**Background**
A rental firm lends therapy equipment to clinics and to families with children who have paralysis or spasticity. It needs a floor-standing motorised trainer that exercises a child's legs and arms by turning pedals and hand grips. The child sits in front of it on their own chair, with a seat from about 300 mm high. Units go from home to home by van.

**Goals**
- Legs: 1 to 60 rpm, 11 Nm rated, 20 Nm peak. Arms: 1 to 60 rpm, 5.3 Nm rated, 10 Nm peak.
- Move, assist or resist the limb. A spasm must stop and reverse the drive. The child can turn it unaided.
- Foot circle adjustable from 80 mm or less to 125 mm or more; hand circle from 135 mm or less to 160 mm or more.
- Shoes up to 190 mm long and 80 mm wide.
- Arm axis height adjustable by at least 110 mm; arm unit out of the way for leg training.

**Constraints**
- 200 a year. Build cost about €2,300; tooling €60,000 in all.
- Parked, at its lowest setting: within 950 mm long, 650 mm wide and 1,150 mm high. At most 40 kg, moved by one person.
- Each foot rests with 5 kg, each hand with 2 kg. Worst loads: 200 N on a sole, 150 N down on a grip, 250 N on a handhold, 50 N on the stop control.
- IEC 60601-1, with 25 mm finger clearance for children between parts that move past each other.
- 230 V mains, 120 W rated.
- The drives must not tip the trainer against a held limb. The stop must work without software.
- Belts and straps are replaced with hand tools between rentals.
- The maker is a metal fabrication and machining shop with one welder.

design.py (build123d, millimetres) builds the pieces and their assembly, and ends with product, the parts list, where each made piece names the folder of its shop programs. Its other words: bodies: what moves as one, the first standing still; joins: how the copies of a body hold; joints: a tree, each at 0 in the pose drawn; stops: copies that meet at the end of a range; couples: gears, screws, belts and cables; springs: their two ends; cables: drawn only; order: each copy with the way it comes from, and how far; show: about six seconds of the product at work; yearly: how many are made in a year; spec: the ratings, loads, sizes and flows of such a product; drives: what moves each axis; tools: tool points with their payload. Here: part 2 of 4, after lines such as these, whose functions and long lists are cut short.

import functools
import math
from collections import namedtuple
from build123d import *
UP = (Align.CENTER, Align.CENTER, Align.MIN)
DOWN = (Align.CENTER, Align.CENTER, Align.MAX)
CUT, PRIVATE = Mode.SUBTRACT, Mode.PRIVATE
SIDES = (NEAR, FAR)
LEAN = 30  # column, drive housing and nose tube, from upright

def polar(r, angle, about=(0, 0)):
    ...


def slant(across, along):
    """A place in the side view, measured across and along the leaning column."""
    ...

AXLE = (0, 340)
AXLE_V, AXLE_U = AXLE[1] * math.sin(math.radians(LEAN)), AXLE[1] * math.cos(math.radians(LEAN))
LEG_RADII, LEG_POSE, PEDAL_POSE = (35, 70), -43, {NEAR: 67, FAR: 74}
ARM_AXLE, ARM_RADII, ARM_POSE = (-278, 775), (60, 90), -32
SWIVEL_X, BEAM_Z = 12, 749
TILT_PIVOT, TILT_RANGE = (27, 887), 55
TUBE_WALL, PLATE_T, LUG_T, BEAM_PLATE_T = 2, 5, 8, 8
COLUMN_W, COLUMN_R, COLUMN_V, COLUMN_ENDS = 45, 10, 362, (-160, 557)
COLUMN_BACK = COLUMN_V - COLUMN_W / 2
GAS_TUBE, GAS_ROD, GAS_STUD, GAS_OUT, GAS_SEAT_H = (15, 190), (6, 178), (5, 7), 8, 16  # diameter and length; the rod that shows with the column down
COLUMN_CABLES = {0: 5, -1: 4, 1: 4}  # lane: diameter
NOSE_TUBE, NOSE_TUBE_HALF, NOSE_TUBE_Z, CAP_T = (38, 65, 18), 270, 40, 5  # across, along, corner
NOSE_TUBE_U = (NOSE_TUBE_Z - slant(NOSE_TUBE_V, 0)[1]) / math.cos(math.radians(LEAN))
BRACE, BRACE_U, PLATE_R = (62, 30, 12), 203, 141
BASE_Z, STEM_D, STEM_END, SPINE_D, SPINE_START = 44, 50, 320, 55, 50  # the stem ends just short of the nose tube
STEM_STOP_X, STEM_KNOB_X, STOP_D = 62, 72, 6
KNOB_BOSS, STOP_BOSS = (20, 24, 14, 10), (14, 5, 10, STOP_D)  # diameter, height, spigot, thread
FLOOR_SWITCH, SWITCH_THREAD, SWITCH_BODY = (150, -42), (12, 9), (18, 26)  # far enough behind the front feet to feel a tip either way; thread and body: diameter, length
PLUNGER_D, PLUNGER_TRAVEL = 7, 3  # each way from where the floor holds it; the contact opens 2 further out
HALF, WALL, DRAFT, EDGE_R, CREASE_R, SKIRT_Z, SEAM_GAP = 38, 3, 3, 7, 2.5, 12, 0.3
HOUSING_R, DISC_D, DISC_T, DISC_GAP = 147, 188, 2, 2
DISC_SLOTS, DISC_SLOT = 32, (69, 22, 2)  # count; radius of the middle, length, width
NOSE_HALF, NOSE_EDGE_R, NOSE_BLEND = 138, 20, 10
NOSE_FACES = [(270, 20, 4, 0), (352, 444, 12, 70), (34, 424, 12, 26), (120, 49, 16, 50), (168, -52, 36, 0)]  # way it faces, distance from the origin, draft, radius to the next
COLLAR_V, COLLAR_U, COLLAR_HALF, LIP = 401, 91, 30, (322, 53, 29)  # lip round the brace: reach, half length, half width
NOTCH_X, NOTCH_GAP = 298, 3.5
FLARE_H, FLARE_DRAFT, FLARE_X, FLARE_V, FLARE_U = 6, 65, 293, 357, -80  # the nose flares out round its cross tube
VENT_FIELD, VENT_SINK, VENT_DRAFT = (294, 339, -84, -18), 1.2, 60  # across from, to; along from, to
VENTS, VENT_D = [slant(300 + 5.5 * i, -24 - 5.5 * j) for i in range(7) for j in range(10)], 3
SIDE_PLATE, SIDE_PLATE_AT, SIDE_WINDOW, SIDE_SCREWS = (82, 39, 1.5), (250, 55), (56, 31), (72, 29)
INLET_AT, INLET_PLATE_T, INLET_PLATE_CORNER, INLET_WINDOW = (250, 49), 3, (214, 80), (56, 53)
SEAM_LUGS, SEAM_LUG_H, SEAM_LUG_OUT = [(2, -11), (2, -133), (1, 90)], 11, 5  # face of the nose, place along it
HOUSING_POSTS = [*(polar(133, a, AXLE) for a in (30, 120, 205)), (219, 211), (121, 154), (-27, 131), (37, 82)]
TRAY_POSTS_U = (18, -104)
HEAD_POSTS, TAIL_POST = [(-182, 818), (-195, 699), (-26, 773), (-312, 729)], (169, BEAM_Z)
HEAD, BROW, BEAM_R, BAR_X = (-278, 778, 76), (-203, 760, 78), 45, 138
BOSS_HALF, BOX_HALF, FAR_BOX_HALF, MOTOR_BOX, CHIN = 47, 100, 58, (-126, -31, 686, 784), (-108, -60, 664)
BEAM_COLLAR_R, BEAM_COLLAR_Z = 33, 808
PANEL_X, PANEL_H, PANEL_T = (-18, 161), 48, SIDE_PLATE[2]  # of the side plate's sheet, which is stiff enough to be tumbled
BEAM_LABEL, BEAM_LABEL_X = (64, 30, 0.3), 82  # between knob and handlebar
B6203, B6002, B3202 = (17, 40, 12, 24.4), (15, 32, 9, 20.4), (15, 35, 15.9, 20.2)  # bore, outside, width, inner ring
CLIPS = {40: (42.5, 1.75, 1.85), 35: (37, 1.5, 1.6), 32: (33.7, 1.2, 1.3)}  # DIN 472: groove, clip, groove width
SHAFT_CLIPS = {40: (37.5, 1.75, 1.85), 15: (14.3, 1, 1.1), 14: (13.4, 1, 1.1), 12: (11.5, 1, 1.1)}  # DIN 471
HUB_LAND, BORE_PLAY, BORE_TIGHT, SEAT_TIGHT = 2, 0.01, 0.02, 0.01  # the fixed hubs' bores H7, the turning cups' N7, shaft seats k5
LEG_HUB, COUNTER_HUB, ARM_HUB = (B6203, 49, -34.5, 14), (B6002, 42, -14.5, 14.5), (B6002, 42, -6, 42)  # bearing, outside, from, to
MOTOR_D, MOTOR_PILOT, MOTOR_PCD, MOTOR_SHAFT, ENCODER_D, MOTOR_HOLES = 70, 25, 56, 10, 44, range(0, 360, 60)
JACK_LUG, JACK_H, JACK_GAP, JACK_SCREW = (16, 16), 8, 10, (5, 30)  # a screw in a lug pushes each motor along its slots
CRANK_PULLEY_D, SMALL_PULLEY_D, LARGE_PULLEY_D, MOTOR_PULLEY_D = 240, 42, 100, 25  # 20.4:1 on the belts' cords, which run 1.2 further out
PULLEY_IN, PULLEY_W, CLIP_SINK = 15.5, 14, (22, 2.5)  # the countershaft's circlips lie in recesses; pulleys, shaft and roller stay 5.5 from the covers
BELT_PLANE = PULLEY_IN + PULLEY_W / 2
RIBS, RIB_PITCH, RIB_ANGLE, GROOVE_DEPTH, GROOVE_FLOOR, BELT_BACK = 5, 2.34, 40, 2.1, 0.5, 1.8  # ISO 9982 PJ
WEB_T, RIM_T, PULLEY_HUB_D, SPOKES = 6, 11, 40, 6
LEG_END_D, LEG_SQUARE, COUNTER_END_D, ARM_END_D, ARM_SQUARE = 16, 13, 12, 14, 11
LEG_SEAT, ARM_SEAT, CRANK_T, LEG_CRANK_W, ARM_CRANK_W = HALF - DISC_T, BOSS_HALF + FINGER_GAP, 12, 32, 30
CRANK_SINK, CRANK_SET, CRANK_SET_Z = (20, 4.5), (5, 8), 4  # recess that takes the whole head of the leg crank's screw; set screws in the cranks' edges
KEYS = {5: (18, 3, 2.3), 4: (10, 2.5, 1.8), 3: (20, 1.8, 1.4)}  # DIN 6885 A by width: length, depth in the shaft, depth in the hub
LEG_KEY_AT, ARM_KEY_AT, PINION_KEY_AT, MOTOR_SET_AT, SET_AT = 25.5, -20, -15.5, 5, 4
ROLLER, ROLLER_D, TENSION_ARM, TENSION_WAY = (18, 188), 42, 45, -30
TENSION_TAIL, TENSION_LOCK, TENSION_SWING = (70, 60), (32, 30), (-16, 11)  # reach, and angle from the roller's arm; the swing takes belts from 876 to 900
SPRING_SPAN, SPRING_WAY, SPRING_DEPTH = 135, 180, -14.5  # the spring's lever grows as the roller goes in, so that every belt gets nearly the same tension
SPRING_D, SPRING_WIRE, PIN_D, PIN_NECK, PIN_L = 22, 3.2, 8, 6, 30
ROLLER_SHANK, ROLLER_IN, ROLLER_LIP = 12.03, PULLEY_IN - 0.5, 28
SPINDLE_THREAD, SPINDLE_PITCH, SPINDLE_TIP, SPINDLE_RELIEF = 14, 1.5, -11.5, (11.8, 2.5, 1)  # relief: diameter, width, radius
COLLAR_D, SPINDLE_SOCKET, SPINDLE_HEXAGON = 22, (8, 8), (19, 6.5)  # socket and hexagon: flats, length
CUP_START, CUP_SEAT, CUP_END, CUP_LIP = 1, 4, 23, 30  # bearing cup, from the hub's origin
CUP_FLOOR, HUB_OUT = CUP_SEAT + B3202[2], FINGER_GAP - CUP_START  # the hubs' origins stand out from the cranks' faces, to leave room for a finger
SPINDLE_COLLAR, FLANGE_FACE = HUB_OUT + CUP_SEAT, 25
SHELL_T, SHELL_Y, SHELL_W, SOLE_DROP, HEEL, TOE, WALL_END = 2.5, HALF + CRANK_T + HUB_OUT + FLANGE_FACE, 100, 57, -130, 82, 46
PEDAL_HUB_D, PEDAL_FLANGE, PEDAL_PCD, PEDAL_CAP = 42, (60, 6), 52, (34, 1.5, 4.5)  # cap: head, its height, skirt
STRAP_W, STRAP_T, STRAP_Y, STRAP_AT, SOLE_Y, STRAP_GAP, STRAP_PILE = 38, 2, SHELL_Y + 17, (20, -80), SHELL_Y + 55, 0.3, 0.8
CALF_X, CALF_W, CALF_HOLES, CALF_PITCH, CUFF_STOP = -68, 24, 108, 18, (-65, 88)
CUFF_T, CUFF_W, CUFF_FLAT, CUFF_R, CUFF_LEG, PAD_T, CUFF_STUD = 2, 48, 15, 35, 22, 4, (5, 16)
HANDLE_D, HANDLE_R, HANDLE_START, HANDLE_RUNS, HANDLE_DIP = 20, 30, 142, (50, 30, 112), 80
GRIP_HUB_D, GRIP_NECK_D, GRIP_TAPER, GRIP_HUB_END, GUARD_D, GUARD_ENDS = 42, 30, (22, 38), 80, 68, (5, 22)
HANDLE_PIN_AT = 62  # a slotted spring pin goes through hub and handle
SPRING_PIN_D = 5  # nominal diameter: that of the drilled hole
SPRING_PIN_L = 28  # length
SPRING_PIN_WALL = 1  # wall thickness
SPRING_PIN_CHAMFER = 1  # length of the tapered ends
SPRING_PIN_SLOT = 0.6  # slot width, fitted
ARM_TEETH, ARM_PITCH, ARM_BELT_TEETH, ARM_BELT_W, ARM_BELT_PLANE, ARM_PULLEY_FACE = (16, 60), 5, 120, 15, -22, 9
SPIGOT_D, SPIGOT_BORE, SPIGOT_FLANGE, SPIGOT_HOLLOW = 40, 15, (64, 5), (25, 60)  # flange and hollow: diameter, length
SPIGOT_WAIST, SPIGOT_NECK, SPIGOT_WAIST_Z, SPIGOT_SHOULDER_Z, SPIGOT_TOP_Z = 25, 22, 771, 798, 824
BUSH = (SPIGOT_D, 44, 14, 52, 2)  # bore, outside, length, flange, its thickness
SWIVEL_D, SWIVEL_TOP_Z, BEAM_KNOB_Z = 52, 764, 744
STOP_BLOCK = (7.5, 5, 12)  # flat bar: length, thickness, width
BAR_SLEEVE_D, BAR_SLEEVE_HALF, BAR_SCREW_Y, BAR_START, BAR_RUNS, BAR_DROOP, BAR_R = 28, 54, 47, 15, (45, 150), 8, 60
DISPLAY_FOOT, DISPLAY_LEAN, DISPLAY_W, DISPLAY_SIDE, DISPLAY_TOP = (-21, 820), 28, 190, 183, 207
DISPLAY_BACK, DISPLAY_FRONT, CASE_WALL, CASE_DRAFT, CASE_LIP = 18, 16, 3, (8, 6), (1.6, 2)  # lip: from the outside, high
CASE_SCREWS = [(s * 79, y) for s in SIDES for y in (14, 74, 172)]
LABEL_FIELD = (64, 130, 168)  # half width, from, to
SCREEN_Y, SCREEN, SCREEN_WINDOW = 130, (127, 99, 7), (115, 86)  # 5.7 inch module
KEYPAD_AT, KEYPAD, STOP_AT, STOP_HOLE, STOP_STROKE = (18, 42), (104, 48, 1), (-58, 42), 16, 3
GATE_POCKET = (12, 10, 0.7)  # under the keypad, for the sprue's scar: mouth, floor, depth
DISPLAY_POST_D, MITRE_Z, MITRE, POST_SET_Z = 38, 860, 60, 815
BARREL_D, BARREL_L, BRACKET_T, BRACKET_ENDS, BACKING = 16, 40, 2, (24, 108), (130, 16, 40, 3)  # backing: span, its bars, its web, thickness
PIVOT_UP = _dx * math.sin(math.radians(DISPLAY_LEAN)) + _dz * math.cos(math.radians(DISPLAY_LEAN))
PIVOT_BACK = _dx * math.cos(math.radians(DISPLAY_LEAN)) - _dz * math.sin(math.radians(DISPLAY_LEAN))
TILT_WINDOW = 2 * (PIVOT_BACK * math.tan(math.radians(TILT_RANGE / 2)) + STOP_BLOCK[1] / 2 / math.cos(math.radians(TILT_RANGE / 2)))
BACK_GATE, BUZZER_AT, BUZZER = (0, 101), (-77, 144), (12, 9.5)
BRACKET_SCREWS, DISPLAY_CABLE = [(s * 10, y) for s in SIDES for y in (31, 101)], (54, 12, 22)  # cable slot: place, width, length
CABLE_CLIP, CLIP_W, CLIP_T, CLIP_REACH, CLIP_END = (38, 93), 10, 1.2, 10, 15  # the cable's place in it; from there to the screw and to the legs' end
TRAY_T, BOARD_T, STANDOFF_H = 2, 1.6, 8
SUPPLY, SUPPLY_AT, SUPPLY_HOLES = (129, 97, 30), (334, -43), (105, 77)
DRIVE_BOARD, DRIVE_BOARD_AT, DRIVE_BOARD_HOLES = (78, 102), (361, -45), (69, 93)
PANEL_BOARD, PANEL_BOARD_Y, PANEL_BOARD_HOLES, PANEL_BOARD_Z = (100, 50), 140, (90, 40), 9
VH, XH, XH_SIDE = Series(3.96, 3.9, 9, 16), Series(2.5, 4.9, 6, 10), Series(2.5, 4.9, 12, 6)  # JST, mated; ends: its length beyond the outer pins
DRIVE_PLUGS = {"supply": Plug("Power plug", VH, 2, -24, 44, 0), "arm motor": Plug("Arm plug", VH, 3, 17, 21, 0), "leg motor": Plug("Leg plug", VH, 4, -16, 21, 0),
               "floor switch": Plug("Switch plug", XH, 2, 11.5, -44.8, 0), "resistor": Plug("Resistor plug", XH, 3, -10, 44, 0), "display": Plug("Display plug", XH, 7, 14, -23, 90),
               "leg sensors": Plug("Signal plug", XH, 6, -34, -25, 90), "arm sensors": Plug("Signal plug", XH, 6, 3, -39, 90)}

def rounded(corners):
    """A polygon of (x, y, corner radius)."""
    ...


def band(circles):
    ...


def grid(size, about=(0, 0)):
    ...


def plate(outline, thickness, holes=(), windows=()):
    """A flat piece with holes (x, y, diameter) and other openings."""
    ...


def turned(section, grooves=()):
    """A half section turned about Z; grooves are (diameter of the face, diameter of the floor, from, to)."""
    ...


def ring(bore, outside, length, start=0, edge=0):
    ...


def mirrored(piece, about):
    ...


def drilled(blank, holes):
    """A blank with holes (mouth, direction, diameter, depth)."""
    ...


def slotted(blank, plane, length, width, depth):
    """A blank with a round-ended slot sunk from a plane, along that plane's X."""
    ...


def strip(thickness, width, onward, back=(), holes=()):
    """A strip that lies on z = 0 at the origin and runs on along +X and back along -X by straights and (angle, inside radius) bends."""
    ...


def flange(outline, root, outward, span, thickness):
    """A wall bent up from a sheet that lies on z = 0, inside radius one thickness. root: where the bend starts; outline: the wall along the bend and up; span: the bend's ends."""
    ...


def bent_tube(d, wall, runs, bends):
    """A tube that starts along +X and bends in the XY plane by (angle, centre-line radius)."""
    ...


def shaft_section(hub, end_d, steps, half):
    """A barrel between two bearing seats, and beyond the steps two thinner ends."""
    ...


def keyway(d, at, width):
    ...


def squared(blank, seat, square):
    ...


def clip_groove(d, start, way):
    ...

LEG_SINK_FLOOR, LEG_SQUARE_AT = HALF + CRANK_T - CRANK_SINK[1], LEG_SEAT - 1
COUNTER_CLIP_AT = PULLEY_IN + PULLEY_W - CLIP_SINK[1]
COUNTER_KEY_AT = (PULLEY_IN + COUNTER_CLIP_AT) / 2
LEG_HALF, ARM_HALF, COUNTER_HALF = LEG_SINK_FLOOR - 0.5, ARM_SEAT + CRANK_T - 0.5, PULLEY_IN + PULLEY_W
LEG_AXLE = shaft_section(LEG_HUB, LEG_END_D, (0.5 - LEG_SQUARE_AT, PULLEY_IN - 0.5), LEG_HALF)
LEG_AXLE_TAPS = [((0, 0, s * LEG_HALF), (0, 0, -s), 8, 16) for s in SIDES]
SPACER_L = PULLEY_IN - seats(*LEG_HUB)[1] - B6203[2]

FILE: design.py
BEARING_SPACER = ring(B6203[0] + 0.1, 24, SPACER_L, edge=0.3)
COUNTERSHAFT = shaft_section(COUNTER_HUB, COUNTER_END_D, (-PULLEY_IN, PULLEY_IN), COUNTER_HALF)
COUNTER_GROOVES = [clip_groove(COUNTER_END_D, s * COUNTER_CLIP_AT, s) for s in SIDES]
ARM_SHAFT = shaft_section(ARM_HUB, ARM_END_D, (-ARM_PULLEY_FACE, 41), ARM_HALF)
ARM_CLIP_AT = ARM_BELT_PLANE - ARM_BELT_W / 2 - 1.5
ARM_GROOVES = [clip_groove(ARM_END_D, ARM_CLIP_AT, -1)]
ARM_SHAFT_TAPS = [((0, 0, s * ARM_HALF), (0, 0, -s), 6, 18) for s in SIDES]


def make_leg_axle():
    return drilled(slotted(squared(turned(LEG_AXLE), LEG_SQUARE_AT, LEG_SQUARE), *keyway(LEG_END_D, LEG_KEY_AT, 5)), LEG_AXLE_TAPS)


def make_bearing_spacer():
    return turned(BEARING_SPACER)


def make_countershaft():
    shaft = turned(COUNTERSHAFT, COUNTER_GROOVES)
    for s in SIDES:
        shaft = slotted(shaft, *keyway(COUNTER_END_D, s * COUNTER_KEY_AT, 4))
    return shaft


def make_arm_shaft():
    return drilled(slotted(squared(turned(ARM_SHAFT, ARM_GROOVES), ARM_SEAT, ARM_SQUARE), *keyway(ARM_END_D, ARM_KEY_AT, 5)), ARM_SHAFT_TAPS)


RIB_AT = [(k - (RIBS - 1) / 2) * RIB_PITCH for k in range(RIBS)]


def groove_half(depth):
    return GROOVE_FLOOR / 2 + (GROOVE_DEPTH - depth) * math.tan(math.radians(RIB_ANGLE / 2))


def ribbed(blank, d):
    """PJ grooves, centred on z = 0."""
    with BuildPart(mode=PRIVATE) as p:
        add(blank)
        with BuildSketch(Plane.XZ):
            for z in RIB_AT:
                Polygon(*[(d / 2 - depth, z + s * groove_half(depth)) for depth, s in ((-0.2, -1), (-0.2, 1), (GROOVE_DEPTH, 1), (GROOVE_DEPTH, -1))], align=None)
        revolve(axis=Axis.Z, mode=CUT)
    return p.part


def keyed(blank, bore, width):
    with BuildPart(mode=PRIVATE) as p:
        add(blank)
        Box(bore / 2 + KEYS[width][2], width, 80, align=(Align.MIN, Align.CENTER, Align.CENTER), mode=CUT)
    return p.part


PULLEY_HUB_END = LEG_SEAT - BELT_PLANE


def pulley_casting(stock=0):
    """Rim, web, hub and ribs with their draft from the middle of the web; stock lies on the faces that are turned."""
    r, inside, hub, w, web = CRANK_PULLEY_D / 2 + stock, CRANK_PULLEY_D / 2 - RIM_T, PULLEY_HUB_D / 2, PULLEY_W / 2 + stock, WEB_T / 2
    lean, top = math.tan(math.radians(DRAFT)), PULLEY_HUB_END + stock
    outside = [(r, -w, 0), (r + w * lean, 0, 0), (r, w, 0)] if stock else [(r, -w, 0), (r, w, 0)]
    with BuildPart(mode=PRIVATE) as p:
        with BuildSketch(Plane.XZ):
            add(rounded([(0, -w, 0), (hub - (w - web) * lean, -w, 0), (hub, -web, 3), (inside, -web, 3), (inside + (w - web) * lean, -w, 0), *outside,
                         (inside + (w - web) * lean, w, 0), (inside, web, 3), (hub, web, 3), (hub - (top - web) * lean, top, 0), (0, top, 0)]))
        revolve(axis=Axis.Z)
        with BuildSketch():
            with PolarLocations((inside + hub) / 2, SPOKES, 30):
                Rectangle(inside - hub + 8, 6)
        extrude(amount=PULLEY_W / 2 - 1, taper=DRAFT)
    return p.part


def make_crank_pulley():
    with BuildPart() as p:
        add(ribbed(pulley_casting(), CRANK_PULLEY_D))
        Cylinder(LEG_END_D / 2, 40, mode=CUT)
        chamfer([e for e in p.edges().filter_by(GeomType.CIRCLE) if abs(e.radius - LEG_END_D / 2) < 0.01], 0.3)
    return keyed(p.part, LEG_END_D, 5)


def counter_pulley(d):
    """Its outer face, toward +Z, is recessed for the circlip."""
    r, floor = CLIP_SINK[0] / 2, PULLEY_W / 2 - CLIP_SINK[1]
    return [*ring(COUNTER_END_D, d, PULLEY_W, -PULLEY_W / 2, 0.4)[:3], (r, PULLEY_W / 2, 0.4), (r, floor), (COUNTER_END_D / 2, floor)]


SMALL_PULLEY, LARGE_PULLEY = counter_pulley(SMALL_PULLEY_D), counter_pulley(LARGE_PULLEY_D)
MOTOR_PULLEY = ring(MOTOR_SHAFT, MOTOR_PULLEY_D, PULLEY_W + 2 * MOTOR_SET_AT, -PULLEY_W / 2 - 2 * MOTOR_SET_AT, 0.4)
MOTOR_PULLEY_TAPS = [((MOTOR_PULLEY_D / 2, 0, -PULLEY_W / 2 - MOTOR_SET_AT), (-1, 0, 0), 5, 9)]


def make_small_pulley():
    return keyed(ribbed(turned(SMALL_PULLEY), SMALL_PULLEY_D), COUNTER_END_D, 4)


def make_large_pulley():
    return keyed(ribbed(turned(LARGE_PULLEY), LARGE_PULLEY_D), COUNTER_END_D, 4)


def make_motor_pulley():
    return drilled(ribbed(turned(MOTOR_PULLEY), MOTOR_PULLEY_D), MOTOR_PULLEY_TAPS)


TENSION_TAPS, TENSION_SEATS = [(0, 0, 5), (*polar(*TENSION_LOCK), 5)], [(TENSION_ARM, 0, round(ROLLER_SHANK)), (*polar(*TENSION_TAIL), PIN_D)]


def make_tension_plate():
    """Its pivot is the origin, and the roller lies along X. Both screws come from the far side, clear of the pulley."""
    return plate(band([(0, 0, 10), (TENSION_ARM, 0, 13), (*polar(*TENSION_TAIL), 10)]), LUG_T, [*TENSION_TAPS, *TENSION_SEATS])


ROLLER_SEAT = PLATE_T / 2 + LUG_T  # pin and roller are drawn from the tension plate's face
ROLLER_COLLAR = BELT_PLANE - B6002[2] / 2 - ROLLER_SEAT
ROLLER_FLOOR, ROLLER_END = ROLLER_COLLAR + B6002[2], PULLEY_IN + PULLEY_W - ROLLER_SEAT
_seat, _collar, _bore = (B6002[0] + SEAT_TIGHT) / 2, (B6002[3] - 0.4) / 2, (B6002[1] - BORE_TIGHT) / 2
ROLLER_PIN = [(0, 0.5 - LUG_T), (ROLLER_SHANK / 2, 0.5 - LUG_T, 0.5), (ROLLER_SHANK / 2, 0), (_collar, 0, 0.3), (_collar, ROLLER_COLLAR, 0.3), (_seat, ROLLER_COLLAR), (_seat, ROLLER_END, 0.3), (0, ROLLER_END)]
ROLLER_PIN_GROOVES = [clip_groove(B6002[0], ROLLER_FLOOR, 1)]
TENSION_ROLLER = [(ROLLER_D / 2, ROLLER_IN - ROLLER_SEAT, 0.5), (ROLLER_D / 2, ROLLER_END, 0.5), (ROLLER_LIP / 2, ROLLER_END), (ROLLER_LIP / 2, ROLLER_FLOOR), (_bore, ROLLER_FLOOR), (_bore, ROLLER_IN - ROLLER_SEAT, 0.4)]
ROLLER_GROOVES = [(B6002[1], CLIPS[B6002[1]][0], ROLLER_COLLAR - CLIPS[B6002[1]][2], ROLLER_COLLAR)]


def make_roller_pin():
    return turned(ROLLER_PIN, ROLLER_PIN_GROOVES)


def make_tension_roller():
    """One 6002 bearing lies under the middle of the belt, between a lip and a circlip."""
    return turned(TENSION_ROLLER, ROLLER_GROOVES)


SPRING_L = SPRING_SPAN + PIN_NECK  # inside its hooks


def make_tension_spring():  # its hooks lie in the necks of the two pins; drawn as its envelope
    return turned(ring(SPRING_D - 2 * SPRING_WIRE, SPRING_D, SPRING_L))


# ---------------------------------------------------------------- Cranks, pedals and grips
def crank_taps(width, radii, square):
    """Two set screws take up the square's play, from the end and the upper edge; from the lower edge one locks the spindle's thread, in whichever hole is used."""
    end, edge = width / 2 + 2, width / 2
    return [((-end, 0, CRANK_SET_Z), (1, 0, 0), CRANK_SET[0], end - square / 2), ((0, edge, CRANK_SET_Z), (0, -1, 0), CRANK_SET[0], edge - square / 2),
            *(((r, -edge, CRANK_SET_Z), (0, 1, 0), CRANK_SET[0], edge - SPINDLE_THREAD / 2 + 1) for r in radii)]


def crank(width, radii, square, sink=None):
    """The square sits at the origin; the spindle goes into either tapped hole."""
    with BuildPart(mode=PRIVATE) as p:
        with BuildSketch():
            with Locations((radii[1] / 2 - 1, 0)):
                RectangleRounded(radii[1] + width + 2, width, 5)
            Rectangle(square, square, mode=CUT)
            with Locations(*[(r, 0) for r in radii]):
                Circle(SPINDLE_THREAD / 2, mode=CUT)
        extrude(amount=CRANK_T)
        if sink:
            with Locations((0, 0, CRANK_T)):
                Cylinder(sink[0] / 2, sink[1], align=DOWN, mode=CUT)
    return drilled(p.part, crank_taps(width, radii, square))


LEG_CRANK, ARM_CRANK = (LEG_CRANK_W, LEG_RADII, LEG_SQUARE), (ARM_CRANK_W, ARM_RADII, ARM_SQUARE)


def make_leg_crank():
    return crank(*LEG_CRANK, CRANK_SINK)


def make_arm_crank():
    return crank(*ARM_CRANK)


def make_crank_disc():
    slots = [Pos(*polar(DISC_SLOT[0], a)) * SlotOverall(*DISC_SLOT[1:], rotation=a) for a in (k * 360 / DISC_SLOTS for k in range(DISC_SLOTS))]
    return plate(Circle(DISC_D / 2), DISC_T, windows=[Rectangle(LEG_SQUARE + 0.2, LEG_SQUARE + 0.2), *slots])


def spindle_section(collar):
    """The collar seats on the crank and carries the bending; behind the bearing's seat comes a circlip."""
    seat, shoulder, top = (B3202[0] + SEAT_TIGHT) / 2, (B3202[3] - 0.2) / 2, collar + B3202[2] + 2.6
    return [(0, SPINDLE_TIP), (SPINDLE_THREAD / 2, SPINDLE_TIP, 1), (SPINDLE_THREAD / 2, 0), (COLLAR_D / 2, 0, 0.3), (COLLAR_D / 2, min(collar - 1, SPINDLE_HEXAGON[1]), 0.3),
            (shoulder, min(collar - 1, SPINDLE_HEXAGON[1])), (shoulder, collar), (seat, collar), (seat, top, 0.5), (0, top)]


def spindle_groove(collar):
    return clip_groove(B3202[0], collar + B3202[2], 1)


def spindle(collar):
    floor, width, radius = SPINDLE_RELIEF
    with BuildPart(mode=PRIVATE) as p:
        add(turned(spindle_section(collar), [spindle_groove(collar)]))
        with BuildSketch(Plane.XZ):
            with Locations((floor / 2, 0)):
                RectangleRounded(4, width, radius, align=(Align.MIN, Align.MAX))
        revolve(axis=Axis.Z, mode=CUT)
    return p.part


def make_spindle():
    flats, depth = SPINDLE_SOCKET
    with BuildPart() as p:
        add(spindle(SPINDLE_COLLAR))
        top = Plane(p.faces().sort_by(Axis.Z)[-1].center())
        with BuildSketch(top):  # for an 8 mm hexagon key
            RegularPolygon(flats / 2 + 0.05, 6, major_radius=False)
        extrude(amount=-depth, mode=CUT)
        with Locations(top):  # room for the broach's chips
            Cylinder(flats / 2, depth + 2, align=DOWN, mode=CUT)
    return p.part


def make_grip_spindle():
    flats, length = SPINDLE_HEXAGON
    with BuildPart() as p:
        add(spindle(SPINDLE_COLLAR))
        with BuildSketch():  # for a 19 mm pedal spanner, between crank and guard
            Circle(COLLAR_D)
            RegularPolygon(flats / 2 - 0.05, 6, major_radius=False, mode=CUT)
        extrude(amount=length + 0.5, mode=CUT)
    return p.part


def cup(end):
    """The inside that takes a double-row 3202 bearing behind a circlip, from its far end to its mouth."""
    bore = (B3202[1] - BORE_TIGHT) / 2
    return [(CUP_LIP / 2, end), (CUP_LIP / 2, CUP_FLOOR), (bore, CUP_FLOOR), (bore, CUP_START, 0.4)]


CUP_GROOVES = [(B3202[1], CLIPS[B3202[1]][0], CUP_SEAT - CLIPS[B3202[1]][2], CUP_SEAT)]
PEDAL_HUB_END = FLANGE_FACE + SHELL_T
PEDAL_HUB = [(PEDAL_HUB_D / 2, CUP_START, 0.4), (PEDAL_HUB_D / 2, FLANGE_FACE - PEDAL_FLANGE[1]), (PEDAL_FLANGE[0] / 2, FLANGE_FACE - PEDAL_FLANGE[1], 0.5),
             (PEDAL_FLANGE[0] / 2, FLANGE_FACE, 0.3), (PEDAL_HUB_D / 2, FLANGE_FACE), (PEDAL_HUB_D / 2, PEDAL_HUB_END, 0.5), *cup(PEDAL_HUB_END)]
PEDAL_SCREWS = [polar(PEDAL_PCD / 2, 90 + 120 * k) for k in range(3)]
PEDAL_HUB_TAPS = [((*q, FLANGE_FACE), (0, 0, -1), 4, PEDAL_FLANGE[1]) for q in PEDAL_SCREWS]
GRIP_HUB_Y = ARM_SEAT + CRANK_T + HUB_OUT
HANDLE_STOP, HANDLE_WAY, GUARD_BORE = HANDLE_START - GRIP_HUB_Y, HANDLE_D - 2 * TUBE_WALL, GRIP_HUB_D - 1  # the guard is stretched on
GRIP_HUB = [(GRIP_HUB_D / 2, CUP_START, 0.5), (GRIP_HUB_D / 2, GRIP_TAPER[0]), (GRIP_NECK_D / 2, GRIP_TAPER[1]), (GRIP_NECK_D / 2, GRIP_HUB_END, 2),
            (HANDLE_D / 2 + 0.1, GRIP_HUB_END, 0.5), (HANDLE_D / 2 + 0.1, HANDLE_STOP), (HANDLE_WAY / 2, HANDLE_STOP), (HANDLE_WAY / 2, CUP_END + 1), *cup(CUP_END + 1)]
GRIP_HUB_HOLES = [((-GRIP_NECK_D / 2, 0, HANDLE_PIN_AT), (1, 0, 0), SPRING_PIN_D, GRIP_NECK_D)]


def make_pedal_hub():
    return drilled(turned(PEDAL_HUB, CUP_GROOVES), PEDAL_HUB_TAPS)


def make_grip_hub():
    return drilled(turned(GRIP_HUB, CUP_GROOVES), GRIP_HUB_HOLES)


def make_hand_guard():
    bore, (start, end) = GUARD_BORE / 2, GUARD_ENDS
    with BuildPart() as p:
        with BuildSketch(Plane.XZ):
            add(rounded([(bore, start, 0), (GUARD_D / 2, start, 2), (GUARD_D / 2, start + 5, 2.4), (bore + 3.5, start + 5, 7), (bore + 1.5, end, 0), (bore, end, 0)]))
        revolve(axis=Axis.Z)
    return p.part


HANDLE = (HANDLE_D, TUBE_WALL, HANDLE_RUNS, [(-HANDLE_DIP, HANDLE_R), (HANDLE_DIP + 90, HANDLE_R)])
_u_bend = polar(2 * HANDLE_R, 90 - HANDLE_DIP, polar(HANDLE_RUNS[1], -HANDLE_DIP, (HANDLE_RUNS[0], -HANDLE_R)))
HANDLE_UPRIGHT = (_u_bend[0] + HANDLE_R, _u_bend[1])
HANDLE_HOLES = [((HANDLE_PIN_AT - HANDLE_STOP, 0, HANDLE_D / 2), (0, 0, -1), SPRING_PIN_D, HANDLE_D)]


def make_handle():
    return drilled(bent_tube(*HANDLE), HANDLE_HOLES)


SOLE_Z = -SOLE_DROP - SHELL_T


def make_far_shell():
    """The sole lies on z = 0 with the toe toward +X; the pivot stands over the origin."""
    t, hub = SHELL_T, -SOLE_Z
    inner, outer, back = SHELL_Y + 2 * t, SHELL_Y + SHELL_W - 2 * t, HEEL + 2 * t
    start = back + 4
    sole = rounded([(back, inner + 5, 0), (start, inner + 5, 0), (start, inner, 0), (WALL_END, inner, 0), (WALL_END, inner + 3, 0), (TOE, inner + 3, 14),
                    (TOE, outer - 3, 22), (WALL_END, outer - 3, 0), (WALL_END, outer, 0), (start, outer, 0), (start, outer - 5, 0), (back, outer - 5, 0)])
    slots = [Pos(x, STRAP_Y) * SlotOverall(STRAP_W + 7, 6) for x in STRAP_AT]
    tall = rounded([(-WALL_END, 2 * t, 0), (-start, 2 * t, 0), (-start, 36, 14), (66, 50, 20), (40, hub + 32, 30), (-28, hub + 32, 26), (-WALL_END, 34, 12)])
    tall -= [Pos(0, hub) * Circle(PEDAL_HUB_D / 2 + 0.1), *(Pos(x, hub + z) * Circle(2.25) for x, z in PEDAL_SCREWS)]
    low = rounded([(start, 2 * t, 0), (WALL_END, 2 * t, 0), (WALL_END - 8, 38, 20), (start, 38, 14)])
    heel = rounded([(inner + 5, 2 * t, 0), (outer - 5, 2 * t, 0), (outer - 5, 34, 16), (inner + 5, 34, 16)])
    with BuildPart() as p:
        add(plate(sole, t, [(x, SOLE_Y, 4.2) for x in STRAP_AT], slots))
        add(flange(tall, (0, inner, 0), (0, -1, 0), (-WALL_END, -start), t))
        add(flange(low, (0, outer, 0), (0, 1, 0), (start, WALL_END), t))
        add(flange(heel, (back, 0, 0), (-1, 0, 0), (inner + 5, outer - 5), t))
    return p.part


def make_near_shell():
    return mirrored(make_far_shell(), Plane.XZ)


SOLE_PAD_W = 70


def make_sole_pad():
    outline = Pos((HEEL + TOE) / 2 + 2, 0) * RectangleRounded(TOE - HEEL - 10, SOLE_PAD_W, 18)
    return plate(outline, 2, [(x, 0, 11) for x in STRAP_AT])


CALF_TAPS = [(*CUFF_STOP, 5)]  # a screw head under the cuff marks its lowest setting
CALF_ROW = [(CALF_X, CALF_HOLES + k * CALF_PITCH, 5.5) for k in range(4)]


def make_calf_bar():
    w, root, top = CALF_W / 2, -45, CALF_ROW[-1][1] + 12
    outline = rounded([(root - w, -42, 4), (root + w, -42, 4), (root + w, 37, 40), (CALF_X + w, 97, 20), (CALF_X + w, top, 10), (CALF_X - w, top, 10), (CALF_X - w, 93, 40), (root - w, 33, 20)])
    return plate(outline, PLATE_T, CALF_TAPS + CALF_ROW)


_leg, CUFF_STUDS = [CUFF_FLAT, (90, CUFF_R), CUFF_LEG], [(0, s * CALF_PITCH / 2) for s in SIDES]
CUFF = (CUFF_T, CUFF_W, _leg, _leg, [(*q, CUFF_STUD[0]) for q in CUFF_STUDS])  # its studs are clinched in flush, under an unbroken pad
_lining = [CUFF_FLAT, (90, CUFF_R - PAD_T), CUFF_LEG]
CALF_PAD = (PAD_T, CUFF_W - 2, _lining, [*_lining[:2], CUFF_LEG + 1, (-90, 6), 80])
_root = [CUFF_FLAT, (90, CUFF_R + CUFF_T), CUFF_LEG]
# One length of back-to-back hook and loop goes round the cuff, over both studs, and is clamped between cuff and bar; it closes on itself with 70 of overlap, and its open end passes clear of the wheel
CALF_STRAP = (STRAP_T, STRAP_W, [*_root[:2], CUFF_LEG + 8, (90, 14), 195], _root, [(*q, 5.5) for q in CUFF_STUDS])
_wall, _bend, _rise, _arch = SHELL_Y + SHELL_W + STRAP_GAP, 2 + STRAP_T / 2, 37, 35
_span = _wall + 1.5 * STRAP_T + STRAP_PILE - STRAP_Y
FOOT_STRAP = (STRAP_T, STRAP_W, [SOLE_Y - STRAP_Y - _bend, (90, 2), _rise, (90, _arch), _span - 2 * _arch - STRAP_T, (90, _arch), 72],
              [_wall - 2 - SOLE_Y, (90, 2), _rise, (90, _arch - STRAP_T - STRAP_PILE), 10], [(0, 0, 4.2)])  # the tail comes up the outer wall under the other end: 100 of overlap


def make_cuff():
    return strip(*CUFF)


def make_calf_pad():
    return strip(*CALF_PAD)


def make_calf_strap():
    return strip(*CALF_STRAP)


def make_foot_strap():
    return strip(*FOOT_STRAP)


# ---------------------------------------------------------------- Covers: the seam lies on z = 0, near halves above it
def swell(outline, height, inset, edge=EDGE_R, draft=DRAFT, start=0):
    """A drafted rise with a rounded edge; inset gives the room inside it."""
    with BuildPart(mode=PRIVATE) as p:
        with BuildSketch(Plane.XY.offset(start)):
            add(outline)
            if inset:
                offset(amount=-inset / math.cos(math.radians(draft)))
        extrude(amount=height - inset - start, taper=draft, dir=(0, 0, 1))
        fillet(p.faces().sort_by(Axis.Z)[-1].edges(), edge - inset)
    return p.part


def creases(builder):
    """Where the last rise meets the rest."""
    return [e for e in builder.edges(Select.NEW) if e.center().Z > 0.5]


def nose(inset):
    with BuildPart(mode=PRIVATE) as p:
        with Locations((250, 120, 0)):
            Box(700, 700, NOSE_HALF - inset, align=UP)
        for way, reach, draft, _ in NOSE_FACES:
            n = Vector(*polar(math.cos(math.radians(draft)), way), math.sin(math.radians(draft)))
            split(bisect_by=Plane(Vector(*polar(reach, way)) - n * inset, z_dir=n), keep=Keep.BOTTOM)
        for (a, _, _, r), (b, *_) in zip(NOSE_FACES[1:], NOSE_FACES[2:]):
            out = Vector(*polar(1, a)) + Vector(*polar(1, b))
            fillet(max((e for e in p.edges() if e.bounding_box().size.Z > NOSE_HALF - 30), key=lambda e: e.center().dot(out)), r - inset)
        fillet([e for e in p.faces().sort_by(Axis.Z)[-1].edges() if e.center().Y > -10], NOSE_EDGE_R - inset)
    return p.part


NOTCH_V, NOTCH_U = COLUMN_BACK + NOTCH_GAP, NOSE_TUBE_U + NOSE_TUBE[1] / 2 + NOTCH_GAP


def notch(grow=0, foot=0):
    """The way out of the nose for its cross tube, open at the bottom."""
    c, s = polar(1, LEAN)
    x, v, u = NOTCH_X - grow, NOTCH_V + grow, NOTCH_U + grow
    return rounded([(x, foot, 0), ((v - foot * s) / c, foot, 0), (*slant(v, u), NOSE_TUBE[2] + NOTCH_GAP + grow), (x, (u + x * s) / c, 7 + grow)])


def flare(inset):
    """The low, soft rise round the notch; it runs out toward the skirt."""
    c, s = polar(1, LEAN)
    sunk = 2 * VENT_SINK
    with BuildSketch(mode=PRIVATE) as foot:
        add(rounded([(FLARE_X, 0, 18), (NOTCH_V / c, 0, 18), (*slant(FLARE_V, FLARE_U), 36), (FLARE_X, (FLARE_U + FLARE_X * s) / c, 22)]))
        offset(amount=sunk * math.tan(math.radians(FLARE_DRAFT)) - inset * math.tan(math.radians(45 - FLARE_DRAFT / 2)))
    return swell(foot.sketch, NOSE_HALF + FLARE_H - inset, 0, edge=12 - inset, draft=FLARE_DRAFT, start=NOSE_HALF - sunk - inset)


@functools.cache
def housing_body(inset):
    back, front = AXLE_V - HOUSING_R, AXLE_V + HOUSING_R
    with BuildSketch(mode=PRIVATE) as outline:
        add(rounded([(*slant(back, AXLE_U), 0), (*slant(back, 128), 30), (17, 92, 25), (75, -60, 0), (*slant(front, -150), 0), (*slant(front, AXLE_U), 0)]))
        with Locations(AXLE):
            Circle(HOUSING_R)
    with BuildPart(mode=PRIVATE) as p:
        add(swell(outline.sketch, HALF, inset))
        add(nose(inset))
        fillet([e for e in p.edges(Select.NEW) if e.center().Z > 1 and e.bounding_box().max.Y > 40], NOSE_BLEND + inset)
        add(swell(rounded([(*slant(270, 0), 0), (*slant(COLLAR_V, 0), 0), (*slant(COLLAR_V, COLLAR_U), 12), (*slant(270, COLLAR_U), 0)]), COLLAR_HALF, inset, edge=10))
        fillet(creases(p), CREASE_R + inset)
        low, high = BRACE_U - LIP[1], BRACE_U + LIP[1]
        add(swell(rounded([(*slant(270, low), 0), (*slant(LIP[0], low), 9), (*slant(LIP[0], high), 9), (*slant(270, high), 0)]), LIP[2], inset))
        fillet(creases(p), CREASE_R + inset)
        (v0, v1, u0, u1), wider = VENT_FIELD, inset * math.tan(math.radians(45 - VENT_DRAFT / 2))
        with BuildSketch(Plane.XY.offset(NOSE_HALF - inset)):  # sunk field of the vents
            with Locations(slant((v0 + v1) / 2, (u0 + u1) / 2)):
                RectangleRounded(v1 - v0 + 2 * wider, u1 - u0 + 2 * wider, 5 + wider, rotation=LEAN)
        extrude(amount=-VENT_SINK, taper=VENT_DRAFT, mode=CUT)
        add(flare(inset))
    return p.part


def seam_notch(middle, way, width, depth, radius, reach):
    """An opening in a wall at the seam; way: where it looks."""
    with BuildPart(mode=PRIVATE) as p:
        with BuildSketch(Plane(middle, x_dir=polar(1, way + 90), z_dir=polar(1, way))):
            if radius < width / 2:
                RectangleRounded(width, 2 * depth, radius)
            else:
                Circle(radius)
        extrude(amount=reach, both=True)
    return p.part

HOUSING_NOTCHES = [(slant(COLUMN_V, COLLAR_U - 2), 90 + LEAN, COLUMN_W + 4, COLUMN_W / 2 + 1.5, 10.5, 6), (slant(LIP[0] - 2, BRACE_U), LEAN, BRACE[0] + 6, BRACE[1] / 2 + 2, 12, 6),
                   ((37, BASE_Z), 180, STEM_D + 4, STEM_D / 2 + 2, STEM_D / 2 + 2, 17)]
SIDE_SCREWS_AT = grid(SIDE_SCREWS, SIDE_PLATE_AT)
KNOB_HOLE = KNOB_BOSS[0] + 2


def housing_cover(window_at, window, holes):
    with BuildPart(mode=PRIVATE) as p:
        add(housing_body(0))
        add(housing_body(WALL), mode=CUT)
        split(bisect_by=Plane.XZ.offset(-SKIRT_Z), keep=Keep.BOTTOM)
        split(bisect_by=Plane.XY.offset(SEAM_GAP / 2))
        with BuildSketch(Plane.XY.offset(HALF - WALL - 2)):
            with Locations(AXLE):
                Circle(DISC_D / 2 + DISC_GAP)
            with Locations(*HOUSING_POSTS):
                Circle(2.5)
            add(notch())
            with Locations(window_at):
                RectangleRounded(*window, 3.5)
            for x, y, d in holes:
                with Locations((x, y)):
                    Circle(d / 2)
        extrude(amount=NOSE_HALF, mode=CUT)
        for opening in HOUSING_NOTCHES:
            add(seam_notch(*opening), mode=CUT)
    return p.part


NEAR_HOLES = [*((*q, VENT_D) for q in VENTS), *((*q, 3.4) for q in SIDE_SCREWS_AT)]
FAR_HOLES = [*((*q, VENT_D) for q in VENTS), (STEM_KNOB_X, BASE_Z, KNOB_HOLE)]


def make_near_cover():
    return housing_cover(SIDE_PLATE_AT, SIDE_WINDOW, NEAR_HOLES)


def make_far_cover():
    return mirrored(housing_cover(INLET_AT, INLET_WINDOW, FAR_HOLES), Plane.XY)


def make_seam_lug():
    """Glued to the sloping nose, which lies toward -X."""
    lean = math.tan(math.radians(NOSE_FACES[2][2]))
    with BuildPart() as p:
        with BuildSketch():
            Circle(6)
            Rectangle(12, 12, align=(Align.MAX, Align.CENTER))
            Circle(1.7, mode=CUT)
        extrude(amount=SEAM_LUG_H)
        split(bisect_by=Plane((-SEAM_LUG_OUT, 0, 0), z_dir=(1, 0, lean)))
    return p.part


def make_side_plate():
    return plate(RectangleRounded(*SIDE_PLATE[:2], 4), SIDE_PLATE[2], [(*q, 3.4) for q in grid(SIDE_SCREWS)])


@functools.cache
def beam_body(inset, box):
    outline = band([HEAD, BROW, (-138, BEAM_Z - BEAM_R - 20, -20), (BAR_X, BEAM_Z, BEAM_R), (-123, BEAM_Z + BEAM_R + 12, -12), BROW])
    x0, x1, z0, z1 = MOTOR_BOX
    with BuildPart(mode=PRIVATE) as p:
        add(swell(outline, HALF, inset))
        add(swell(band([(*HEAD[:2], 47), (-85, 743, 35)]), BOSS_HALF, inset, edge=12, draft=35, start=HALF - 6))
        fillet(creases(p), 8 + inset)
        add(swell(rounded([(x0, z0, 10), (x1, z0, 10), (x1, z1, 10), (x0, z1, 10)]), BOX_HALF if box else FAR_BOX_HALF, inset, edge=6))
        fillet(creases(p), CREASE_R + inset)
        add(swell(rounded([(CHIN[0], CHIN[2], 10), (CHIN[1], CHIN[2], 10), (CHIN[1], z0 + 20, 0), (CHIN[0], z0 + 20, 0)]), HALF - 4, inset, edge=6))
        fillet(creases(p), CREASE_R + inset)
        with BuildSketch():  # collar round the display post
            add(rounded([(SWIVEL_X, 770, 0), (SWIVEL_X + BEAM_COLLAR_R - inset, 770, 0), (SWIVEL_X + BEAM_COLLAR_R - 1 - inset, BEAM_COLLAR_Z - inset * 7 / 8, 5 - inset), (SWIVEL_X, BEAM_COLLAR_Z + 4 - inset, 0)]))
        revolve(axis=Axis((SWIVEL_X, 0, 0), (0, -1, 0)), revolution_arc=180)
        fillet(creases(p), 1.5 + inset)
    return p.part


_flange, _post = SPIGOT_FLANGE[0] / 2 + 1.5, DISPLAY_POST_D / 2 + 1.5
BEAM_NOTCHES = [((SWIVEL_X, BEAM_Z - BEAM_R + 3), 270, 2 * _flange, _flange, _flange, 6), ((SWIVEL_X, BEAM_COLLAR_Z), 90, 2 * _post, _post, _post, 5)]
FAR_BEAM_HOLES = [(*ARM_AXLE, ARM_END_D + 4), (BAR_X, BEAM_Z, BAR_SLEEVE_D + 2), *((*q, 5) for q in [*HEAD_POSTS, TAIL_POST])]
NEAR_BEAM_HOLES = [*FAR_BEAM_HOLES, (SWIVEL_X, BEAM_KNOB_Z, KNOB_HOLE)]


def beam_cover(box, holes):
    with BuildPart(mode=PRIVATE) as p:
        add(beam_body(0, box))
        add(beam_body(WALL, box), mode=CUT)
        with BuildSketch(Plane.XY.offset(HALF - WALL - 1)):
            for x, y, d in holes:
                with Locations((x, y)):
                    Circle(d / 2)
        extrude(amount=BOSS_HALF, mode=CUT)
        for opening in BEAM_NOTCHES:
            add(seam_notch(*opening), mode=CUT)
    return p.part


def make_near_beam_cover():
    return beam_cover(True, NEAR_BEAM_HOLES)


def make_far_beam_cover():  # with a shallower box
    return mirrored(beam_cover(False, FAR_BEAM_HOLES), Plane.XY)


def make_beam_panel():
    outline = Pos(sum(PANEL_X) / 2, BEAM_Z) * SlotOverall(PANEL_X[1] - PANEL_X[0], PANEL_H)
    return plate(outline, PANEL_T, [(BAR_X, BEAM_Z, BAR_SLEEVE_D + 0.8), (SWIVEL_X, BEAM_KNOB_Z, KNOB_HOLE - 1)])


def make_far_panel():
    outline = Pos(sum(PANEL_X) / 2, BEAM_Z) * SlotOverall(PANEL_X[1] - PANEL_X[0], PANEL_H)
    return plate(outline, PANEL_T, [(BAR_X, BEAM_Z, BAR_SLEEVE_D + 0.8)])


def make_beam_label():
    return plate(RectangleRounded(*BEAM_LABEL[:2], 3), BEAM_LABEL[2])


# ---------------------------------------------------------------- Display: X across, Y up its slope, Z from its back to its face
POST_PIVOT = (TILT_PIVOT[0] - SWIVEL_X, TILT_PIVOT[1] - SPIGOT_SHOULDER_Z)
DISPLAY_POST_TAPS = [((0, DISPLAY_POST_D / 2, POST_SET_Z - SPIGOT_SHOULDER_Z), (0, -1, 0), 6, 11)]


def make_display_post():
    with BuildPart() as p:
        add(turned(ring(SPIGOT_NECK, DISPLAY_POST_D, 110)))
        split(bisect_by=Plane((0, 0, MITRE_Z - SPIGOT_SHOULDER_Z), z_dir=(polar(1, 90 + MITRE)[0], 0, polar(1, 90 + MITRE)[1])), keep=Keep.BOTTOM)
    return drilled(p.part, [((POST_PIVOT[0], -DISPLAY_POST_D / 2, POST_PIVOT[1]), (0, 1, 0), BARREL_D, DISPLAY_POST_D), *DISPLAY_POST_TAPS])


TILT_BARREL = ring(6.2, BARREL_D, BARREL_L, -BARREL_L / 2, 0.3)


def make_tilt_barrel():
    return turned(TILT_BARREL)


CLIP_SCREW = (CABLE_CLIP[0], CABLE_CLIP[1] + CLIP_REACH)
BACKING_TAPS = [*((*q, 3) for q in BRACKET_SCREWS), (*CLIP_SCREW, 4)]
BRACKET_INSIDE = BARREL_L / 2 + 1


def make_display_bracket():
    """It lies on z = 0 against the display's back, and its two rails take the pivot bolt."""
    t, (low, high) = BRACKET_T, BRACKET_ENDS
    root = BRACKET_INSIDE - t
    windows = [Pos(0, PIVOT_UP) * RectangleRounded(STOP_BLOCK[2] + 3, TILT_WINDOW, 1), Pos(0, DISPLAY_CABLE[0]) * SlotOverall(DISPLAY_CABLE[2], DISPLAY_CABLE[1], rotation=90)]
    web = Pos(0, (low + high) / 2) * Rectangle(2 * root, high - low)
    rail = rounded([(low, 2 * t, 0), (high, 2 * t, 0), (high, 12, 3), (PIVOT_UP + 8, 20, 8), (PIVOT_UP - 8, 20, 8), (low, 12, 3)]) - Pos(PIVOT_UP, PIVOT_BACK) * Circle(3.1)
    with BuildPart() as p:
        add(flange(rail, (-root, 0, 0), (-1, 0, 0), (low, high), t))
        mirror(about=Plane.YZ)
        add(plate(web, t, [*((*q, 3.4) for q in BRACKET_SCREWS), (*BACK_GATE, 7)], windows))
    return p.part


def make_backing_plate():
    """Inside the case: it takes the bracket's screws and leads their load out toward the side walls."""
    span, bar, web, thickness = BACKING
    low, high = (y for _, y in BRACKET_SCREWS[:2])
    with BuildSketch() as outline:
        with Locations((0, low), (0, high)):
            Rectangle(span, bar)
        with Locations((0, (low + high) / 2)):
            Rectangle(web, high - low)
        fillet(outline.vertices(), 4)
    return plate(outline.sketch, thickness, BACKING_TAPS, [Pos(0, (low + high) / 2) * RectangleRounded(STOP_BLOCK[2] + 4, high - low - bar, 3)])


def case_outline(inset=0):
    w = DISPLAY_W / 2
    with BuildSketch(mode=PRIVATE) as s:
        with BuildLine():
            Polyline((-w, DISPLAY_SIDE), (-w, 0), (w, 0), (w, DISPLAY_SIDE))
            ThreePointArc((w, DISPLAY_SIDE), (0, DISPLAY_TOP), (-w, DISPLAY_SIDE))
        make_face()
        fillet(s.vertices(), 14)
        if inset:
            offset(amount=-inset)
    return s.sketch


def case_body(height, draft, inset):
    """A dished half whose rim lies on z = 0, or the room inside it."""
    return swell(case_outline(), height, inset, edge=4.5, draft=draft)


def back_body(inset):
    return mirrored(case_body(DISPLAY_BACK, CASE_DRAFT[0], inset), Plane.XY.offset(DISPLAY_BACK / 2))


def front_room():
    with BuildPart(mode=PRIVATE) as p:
        add(case_body(DISPLAY_FRONT, CASE_DRAFT[1], CASE_WALL))
        extrude(case_outline(CASE_LIP[0] - 0.2), amount=CASE_LIP[1] + 0.3, dir=(0, 0, 1))  # rebate for the back's lip
    return p.part


PANEL_SCREWS = grid(PANEL_BOARD_HOLES, (0, PANEL_BOARD_Y))


def make_display_back():
    with BuildPart() as p:
        add(back_body(0))
        add(back_body(CASE_WALL), mode=CUT)
        with BuildSketch(Plane.XY.offset(DISPLAY_BACK)):  # lip that locates the front
            add(case_outline(CASE_LIP[0]))
            add(case_outline(CASE_WALL - 0.1), mode=CUT)
        extrude(amount=CASE_LIP[1])
        with Locations(*[(*q, 1) for q in CASE_SCREWS]):
            Cone(5.6, 5.3, DISPLAY_BACK - 1, align=UP)
        with Locations(*CASE_SCREWS):
            Cone(3.6, 3.3, DISPLAY_BACK - 3, align=UP, mode=CUT)
            Cylinder(1.7, DISPLAY_BACK, align=UP, mode=CUT)
        with Locations(*[(*q, 1) for q in PANEL_SCREWS]):
            Cone(2.7, 2.5, PANEL_BOARD_Z - 1, align=UP)
        with Locations(*[(*q, CASE_WALL) for q in PANEL_SCREWS]):
            Cylinder(0.9, PANEL_BOARD_Z, align=UP, mode=CUT)
        with BuildSketch():  # field for the rating label, straight above and bowed below
            half, low, high = LABEL_FIELD
            add(rounded([(-half, high, 4), (-half, low, 28), (half, low, 28), (half, high, 4)]))
        extrude(amount=0.8, dir=(0, 0, 1), mode=CUT)
        with BuildSketch():
            with Locations(*BRACKET_SCREWS):
                Circle(1.7)
            with Locations((0, DISPLAY_CABLE[0])):
                SlotOverall(DISPLAY_CABLE[2], DISPLAY_CABLE[1], rotation=90)
            with Locations((0, PIVOT_UP)):
                RectangleRounded(STOP_BLOCK[2] + 4, TILT_WINDOW + 5, 2)
        extrude(amount=CASE_WALL, mode=CUT)
    return p.part


def make_display_front():
    inside = DISPLAY_FRONT - CASE_WALL
    with BuildPart() as p:
        add(case_body(DISPLAY_FRONT, CASE_DRAFT[1], 0))
        add(front_room(), mode=CUT)
        with Locations(*CASE_SCREWS):
            Cone(3, 3.3, inside + 1, align=UP)
            Cone(1.2, 1.05, inside - 1, align=UP, mode=CUT)
        with BuildSketch(Plane.XY.offset(inside - 2.5)):  # rim that locates the screen
            with Locations((0, SCREEN_Y)):
                Rectangle(SCREEN[0] + 5, SCREEN[1] + 5)
                Rectangle(SCREEN[0] + 1, SCREEN[1] + 1, mode=CUT)
        extrude(amount=3)
        with BuildSketch(Plane.XY.offset(inside)):
            with Locations((0, SCREEN_Y)):
                RectangleRounded(*SCREEN_WINDOW, 2)
            with Locations(STOP_AT):
                Circle(STOP_HOLE / 2 + 0.2)
            with Locations(BUZZER_AT):
                Circle(1.5)
            with Locations((KEYPAD_AT[0], KEYPAD_AT[1] + 18)):  # for the keypad's tail
                SlotOverall(20, 4)
        extrude(amount=CASE_WALL, mode=CUT)
        mouth, floor, depth = GATE_POCKET
        with Locations((*KEYPAD_AT, DISPLAY_FRONT)):
            Cone(floor / 2, mouth / 2, depth, align=DOWN, mode=CUT)
    return p.part


# ---------------------------------------------------------------- Trays and boards, drawn across and along the column
TRAY_SCREWS = [(322, TRAY_POSTS_U[0]), *((COLUMN_V, u) for u in TRAY_POSTS_U)]


def tray(back, holes):
    low, high = TRAY_POSTS_U[1], TRAY_POSTS_U[0] + 8
    outline = rounded([(back, -96, 5), (348, -96, 3), (352, low - 9, 5), (372, low - 9, 5), (376, -96, 3), (400, -96, 4), (400, 7, 4), (375, high, 5), (max(back, 305), high, 5), *([(back, 7, 5)] if back < 305 else [])])
    return plate(outline, TRAY_T, [*((*q, 4.5) for q in TRAY_SCREWS), *holes])


def make_supply_tray():
    return tray(SUPPLY_AT[0] - SUPPLY[0] / 2, [(*q, 3.4) for q in grid(SUPPLY_HOLES, SUPPLY_AT)])


STANDOFF_HOLE = 4.2


def make_board_tray():
    return tray(316, [(*q, STANDOFF_HOLE) for q in grid(DRIVE_BOARD_HOLES, DRIVE_BOARD_AT)])


def make_drive_board():
    pins = [(plug.x + (k - (plug.ways - 1) / 2) * VH.pitch, plug.y, 1.7) for plug in DRIVE_PLUGS.values() if plug.series == VH for k in range(plug.ways)]
    return plate(Rectangle(*DRIVE_BOARD), BOARD_T, [*((*q, 3.2) for q in grid(DRIVE_BOARD_HOLES)), *pins])


def make_panel_board():
    return plate(Rectangle(*PANEL_BOARD), BOARD_T, [(*q, 2.5) for q in grid(PANEL_BOARD_HOLES)])


# ---------------------------------------------------------------- Bought parts
BUTTON_HEADS = {3: (5.7, 1.65, 2), 4: (7.6, 2.2, 2.5), 5: (9.5, 2.75, 3), 6: (10.5, 3.3, 4), 8: (14, 4.4, 5)}  # ISO 7380: head, height, key
NUTS = {3: (5.5, 2.4), 4: (7, 6), 5: (8, 6.2), 6: (10, 7), 8: (13, 9.2)}  # ISO 4032 M3, ISO 7040 M4 to M8: flats, height
FLANGED_D, SCREW_FLANGE, FLANGED_SCREWS = 8, (17.8, 1.35), {"Leg crank screw": 12, "Rear bolt": 55}  # ISO 7380-2; their lengths


@functools.cache
def make_button_screw(d, length):
    head, height, key = BUTTON_HEADS[d]
    with BuildPart() as p:
        add(turned([(0, -length), (d / 2, -length, 0.4), (d / 2, 0), (head / 2, 0), (head / 2, 0.2 * height), (0.4 * head, 0.65 * height), (0.7 * key, height), (0, height)]))
        with BuildSketch(Plane.XY.offset(height)):
            RegularPolygon(key / 2, 6, major_radius=False)
        extrude(amount=-0.6 * height, mode=CUT)
    return p.part


@functools.cache
def make_flanged_screw(length):
    with BuildPart() as p:
        add(make_button_screw(FLANGED_D, length))
        Cylinder(SCREW_FLANGE[0] / 2, SCREW_FLANGE[1], align=UP)
    return p.part


@functools.cache
def make_tapping_screw(d, length):
    head, height = {2.2: (4.2, 1.8), 2.9: (5.6, 2.4)}[d]
    return turned([(0, -length), (d / 2, 0.8 * d - length), (d / 2, 0), (head / 2, 0), (head / 2, height, 0.3 * d), (0, height)])


@functools.cache
def make_set_screw(d, length):
    return turned([(0, -length), (d / 2, -length, 0.6), (d / 2, 0), (0, 0)])


def make_countersunk_screw(d, length):
    head = 1.12 * d
    return turned([(0, -length), (d / 2, -length, 0.3), (d / 2, d / 2 - head), (head, 0), (0, 0)])


def hexagon(flats, height, bore):
    return plate(RegularPolygon(flats / 2, 6, major_radius=False), height, [(0, 0, bore)])


def make_jack_screw():
    d, length = JACK_SCREW
    with BuildPart() as p:
        add(make_set_screw(d, length))
        with BuildSketch():
            RegularPolygon(4, 6, major_radius=False)
        extrude(amount=3.5)
    return p.part


@functools.cache
def make_nut(d):
    return hexagon(*NUTS[d], d)


@functools.cache
def make_washer(bore, outside, thickness):
    return turned(ring(bore, outside, thickness))


@functools.cache
def make_pin(d, length):
    return turned(ring(0, d, length, edge=0.4))


@functools.cache
def make_inner_ring(bearing):
    return turned(ring(bearing[0], bearing[3], bearing[2], edge=0.3))


@functools.cache
def make_outer_ring(bearing):
    """With its balls and seals, which stand back from the faces."""
    _, outside, width, inner = bearing
    land = outside / 2 - 0.15 * (outside - bearing[0])
    return turned([(inner / 2 + 0.05, 0.3), (land, 0.3), (land, 0), (outside / 2, 0, 0.3), (outside / 2, width, 0.3), (land, width), (land, width - 0.3), (inner / 2 + 0.05, width - 0.3)])


@functools.cache
def make_circlip(d, inside):
    groove, thickness, _ = (CLIPS if inside else SHAFT_CLIPS)[d]
    bore, outside = (groove - 0.19 * d, groove) if inside else (groove, groove + 0.12 * d + 2.4)
    return plate(Circle(outside / 2), thickness, [(0, 0, bore)], [Pos(d / 2, 0) * Rectangle(d, 3)])


@functools.cache
def make_key(width):
    return plate(SlotOverall(KEYS[width][0], width), width)


def make_grooved_pin():  # DIN 1469, with a neck for the spring's hook
    neck = SPRING_DEPTH - (PLATE_T / 2 + LUG_T - PIN_L)
    return turned(ring(0, PIN_D, PIN_L, edge=0.4), [(PIN_D, PIN_NECK, neck - SPRING_WIRE / 2 - 0.2, neck + SPRING_WIRE / 2 + 0.2)])


def make_spring_pin_pin():
    with BuildPart() as pin:
        with Locations((0, 0, -SPRING_PIN_L / 2)):
            Cylinder(SPRING_PIN_D / 2, SPRING_PIN_L)
            chamfer(pin.edges().filter_by(GeomType.CIRCLE), SPRING_PIN_CHAMFER, 0.5 * SPRING_PIN_WALL)
            Cylinder(SPRING_PIN_D / 2 - SPRING_PIN_WALL, SPRING_PIN_L, mode=Mode.SUBTRACT)
        with Locations((0, -SPRING_PIN_D / 2, -SPRING_PIN_L / 2)):
            Box(SPRING_PIN_SLOT, SPRING_PIN_D, SPRING_PIN_L, mode=Mode.SUBTRACT)
    return pin.part


def make_gas_tube():
    """Each half of the gas spring has its stud's shoulder at the origin."""
    (d, length), (stud, stud_l), bore = GAS_TUBE, GAS_STUD, GAS_ROD[0] / 2 + 0.05
    return turned([(bore, -length), (d / 2, -length, 1), (d / 2, 0, 1), (stud / 2, 0), (stud / 2, stud_l, 0.5), (0, stud_l), (0, -10), (bore, -10)])


def make_gas_rod():
    (d, length), (stud, stud_l) = GAS_ROD, GAS_STUD
    return turned([(0, -stud_l), (stud / 2, -stud_l, 0.5), (stud / 2, 0), (d / 2, 0), (d / 2, length), (0, length)])


def make_pedal_cap():  # squeezed into the hub, over the spindle's socket
    (head, height, skirt), r = PEDAL_CAP, CUP_LIP / 2 + 0.2
    return turned([(r - 2, -skirt), (r, -skirt, 0.6), (r, 0), (head / 2, 0), (head / 2, height, 1), (0, height), (0, 0), (r - 2, 0)])


def make_bush():
    bore, outside, length, rim, t = BUSH
    return turned([(bore / 2, 0), (rim / 2, 0), (rim / 2, t), (outside / 2, t), (outside / 2, length, 0.4), (bore / 2, length)])


def make_grommet(hole, wall):
    r = hole / 2
    return turned([(r - 2, -wall - 2), (r + 1.2, -wall - 2, 0.8), (r + 1.2, -wall), (r, -wall), (r, 0), (r + 2, 0), (r + 2, 2, 0.8), (r - 2, 2)])


def make_display_grommet():
    """It lines the cable's slot through bracket and case."""
    _, width, length = DISPLAY_CABLE
    with BuildPart() as p:
        for grow, start, end in ((3, -BRACKET_T - 1.5, -BRACKET_T), (0, -BRACKET_T, CASE_WALL), (3, CASE_WALL, CASE_WALL + 1.5)):
            with BuildSketch(Plane.XY.offset(start)):
                SlotOverall(length + grow, width + grow, rotation=90)
                SlotOverall(length - 3, width - 3, rotation=90, mode=CUT)
            extrude(amount=end - start)
    return p.part


CLIP_LEGS = 2 * CLIP_T + 0.2


def make_cable_clip():
    """The cable runs along Y, over the origin; both legs are drawn as one."""
    r = COLUMN_CABLES[1] / 2
    with BuildPart() as p:
        with BuildSketch(Plane.XZ):
            Rectangle(CLIP_END, CLIP_LEGS, align=(Align.MIN, Align.MIN))
            with Locations((0, r + CLIP_T)):
                Circle(r + CLIP_T)
                Circle(r, mode=CUT)
        extrude(amount=CLIP_W / 2, both=True)
    return drilled(p.part, [((CLIP_REACH, 0, 0), (0, 0, 1), 4.4, CLIP_LEGS)])


def make_floor_switch():
    """Its shoulder lies on z = 0, with the threaded bush below."""
    (d, bush), (body, height), bore = SWITCH_THREAD, SWITCH_BODY, PLUNGER_D / 2 + 0.1
    return turned([(bore, -bush), (d / 2, -bush, 0.5), (d / 2, 0), (body / 2, 0), (body / 2, height, 2), (0, height), (0, PLUNGER_TRAVEL + 1), (bore, PLUNGER_TRAVEL + 1)])
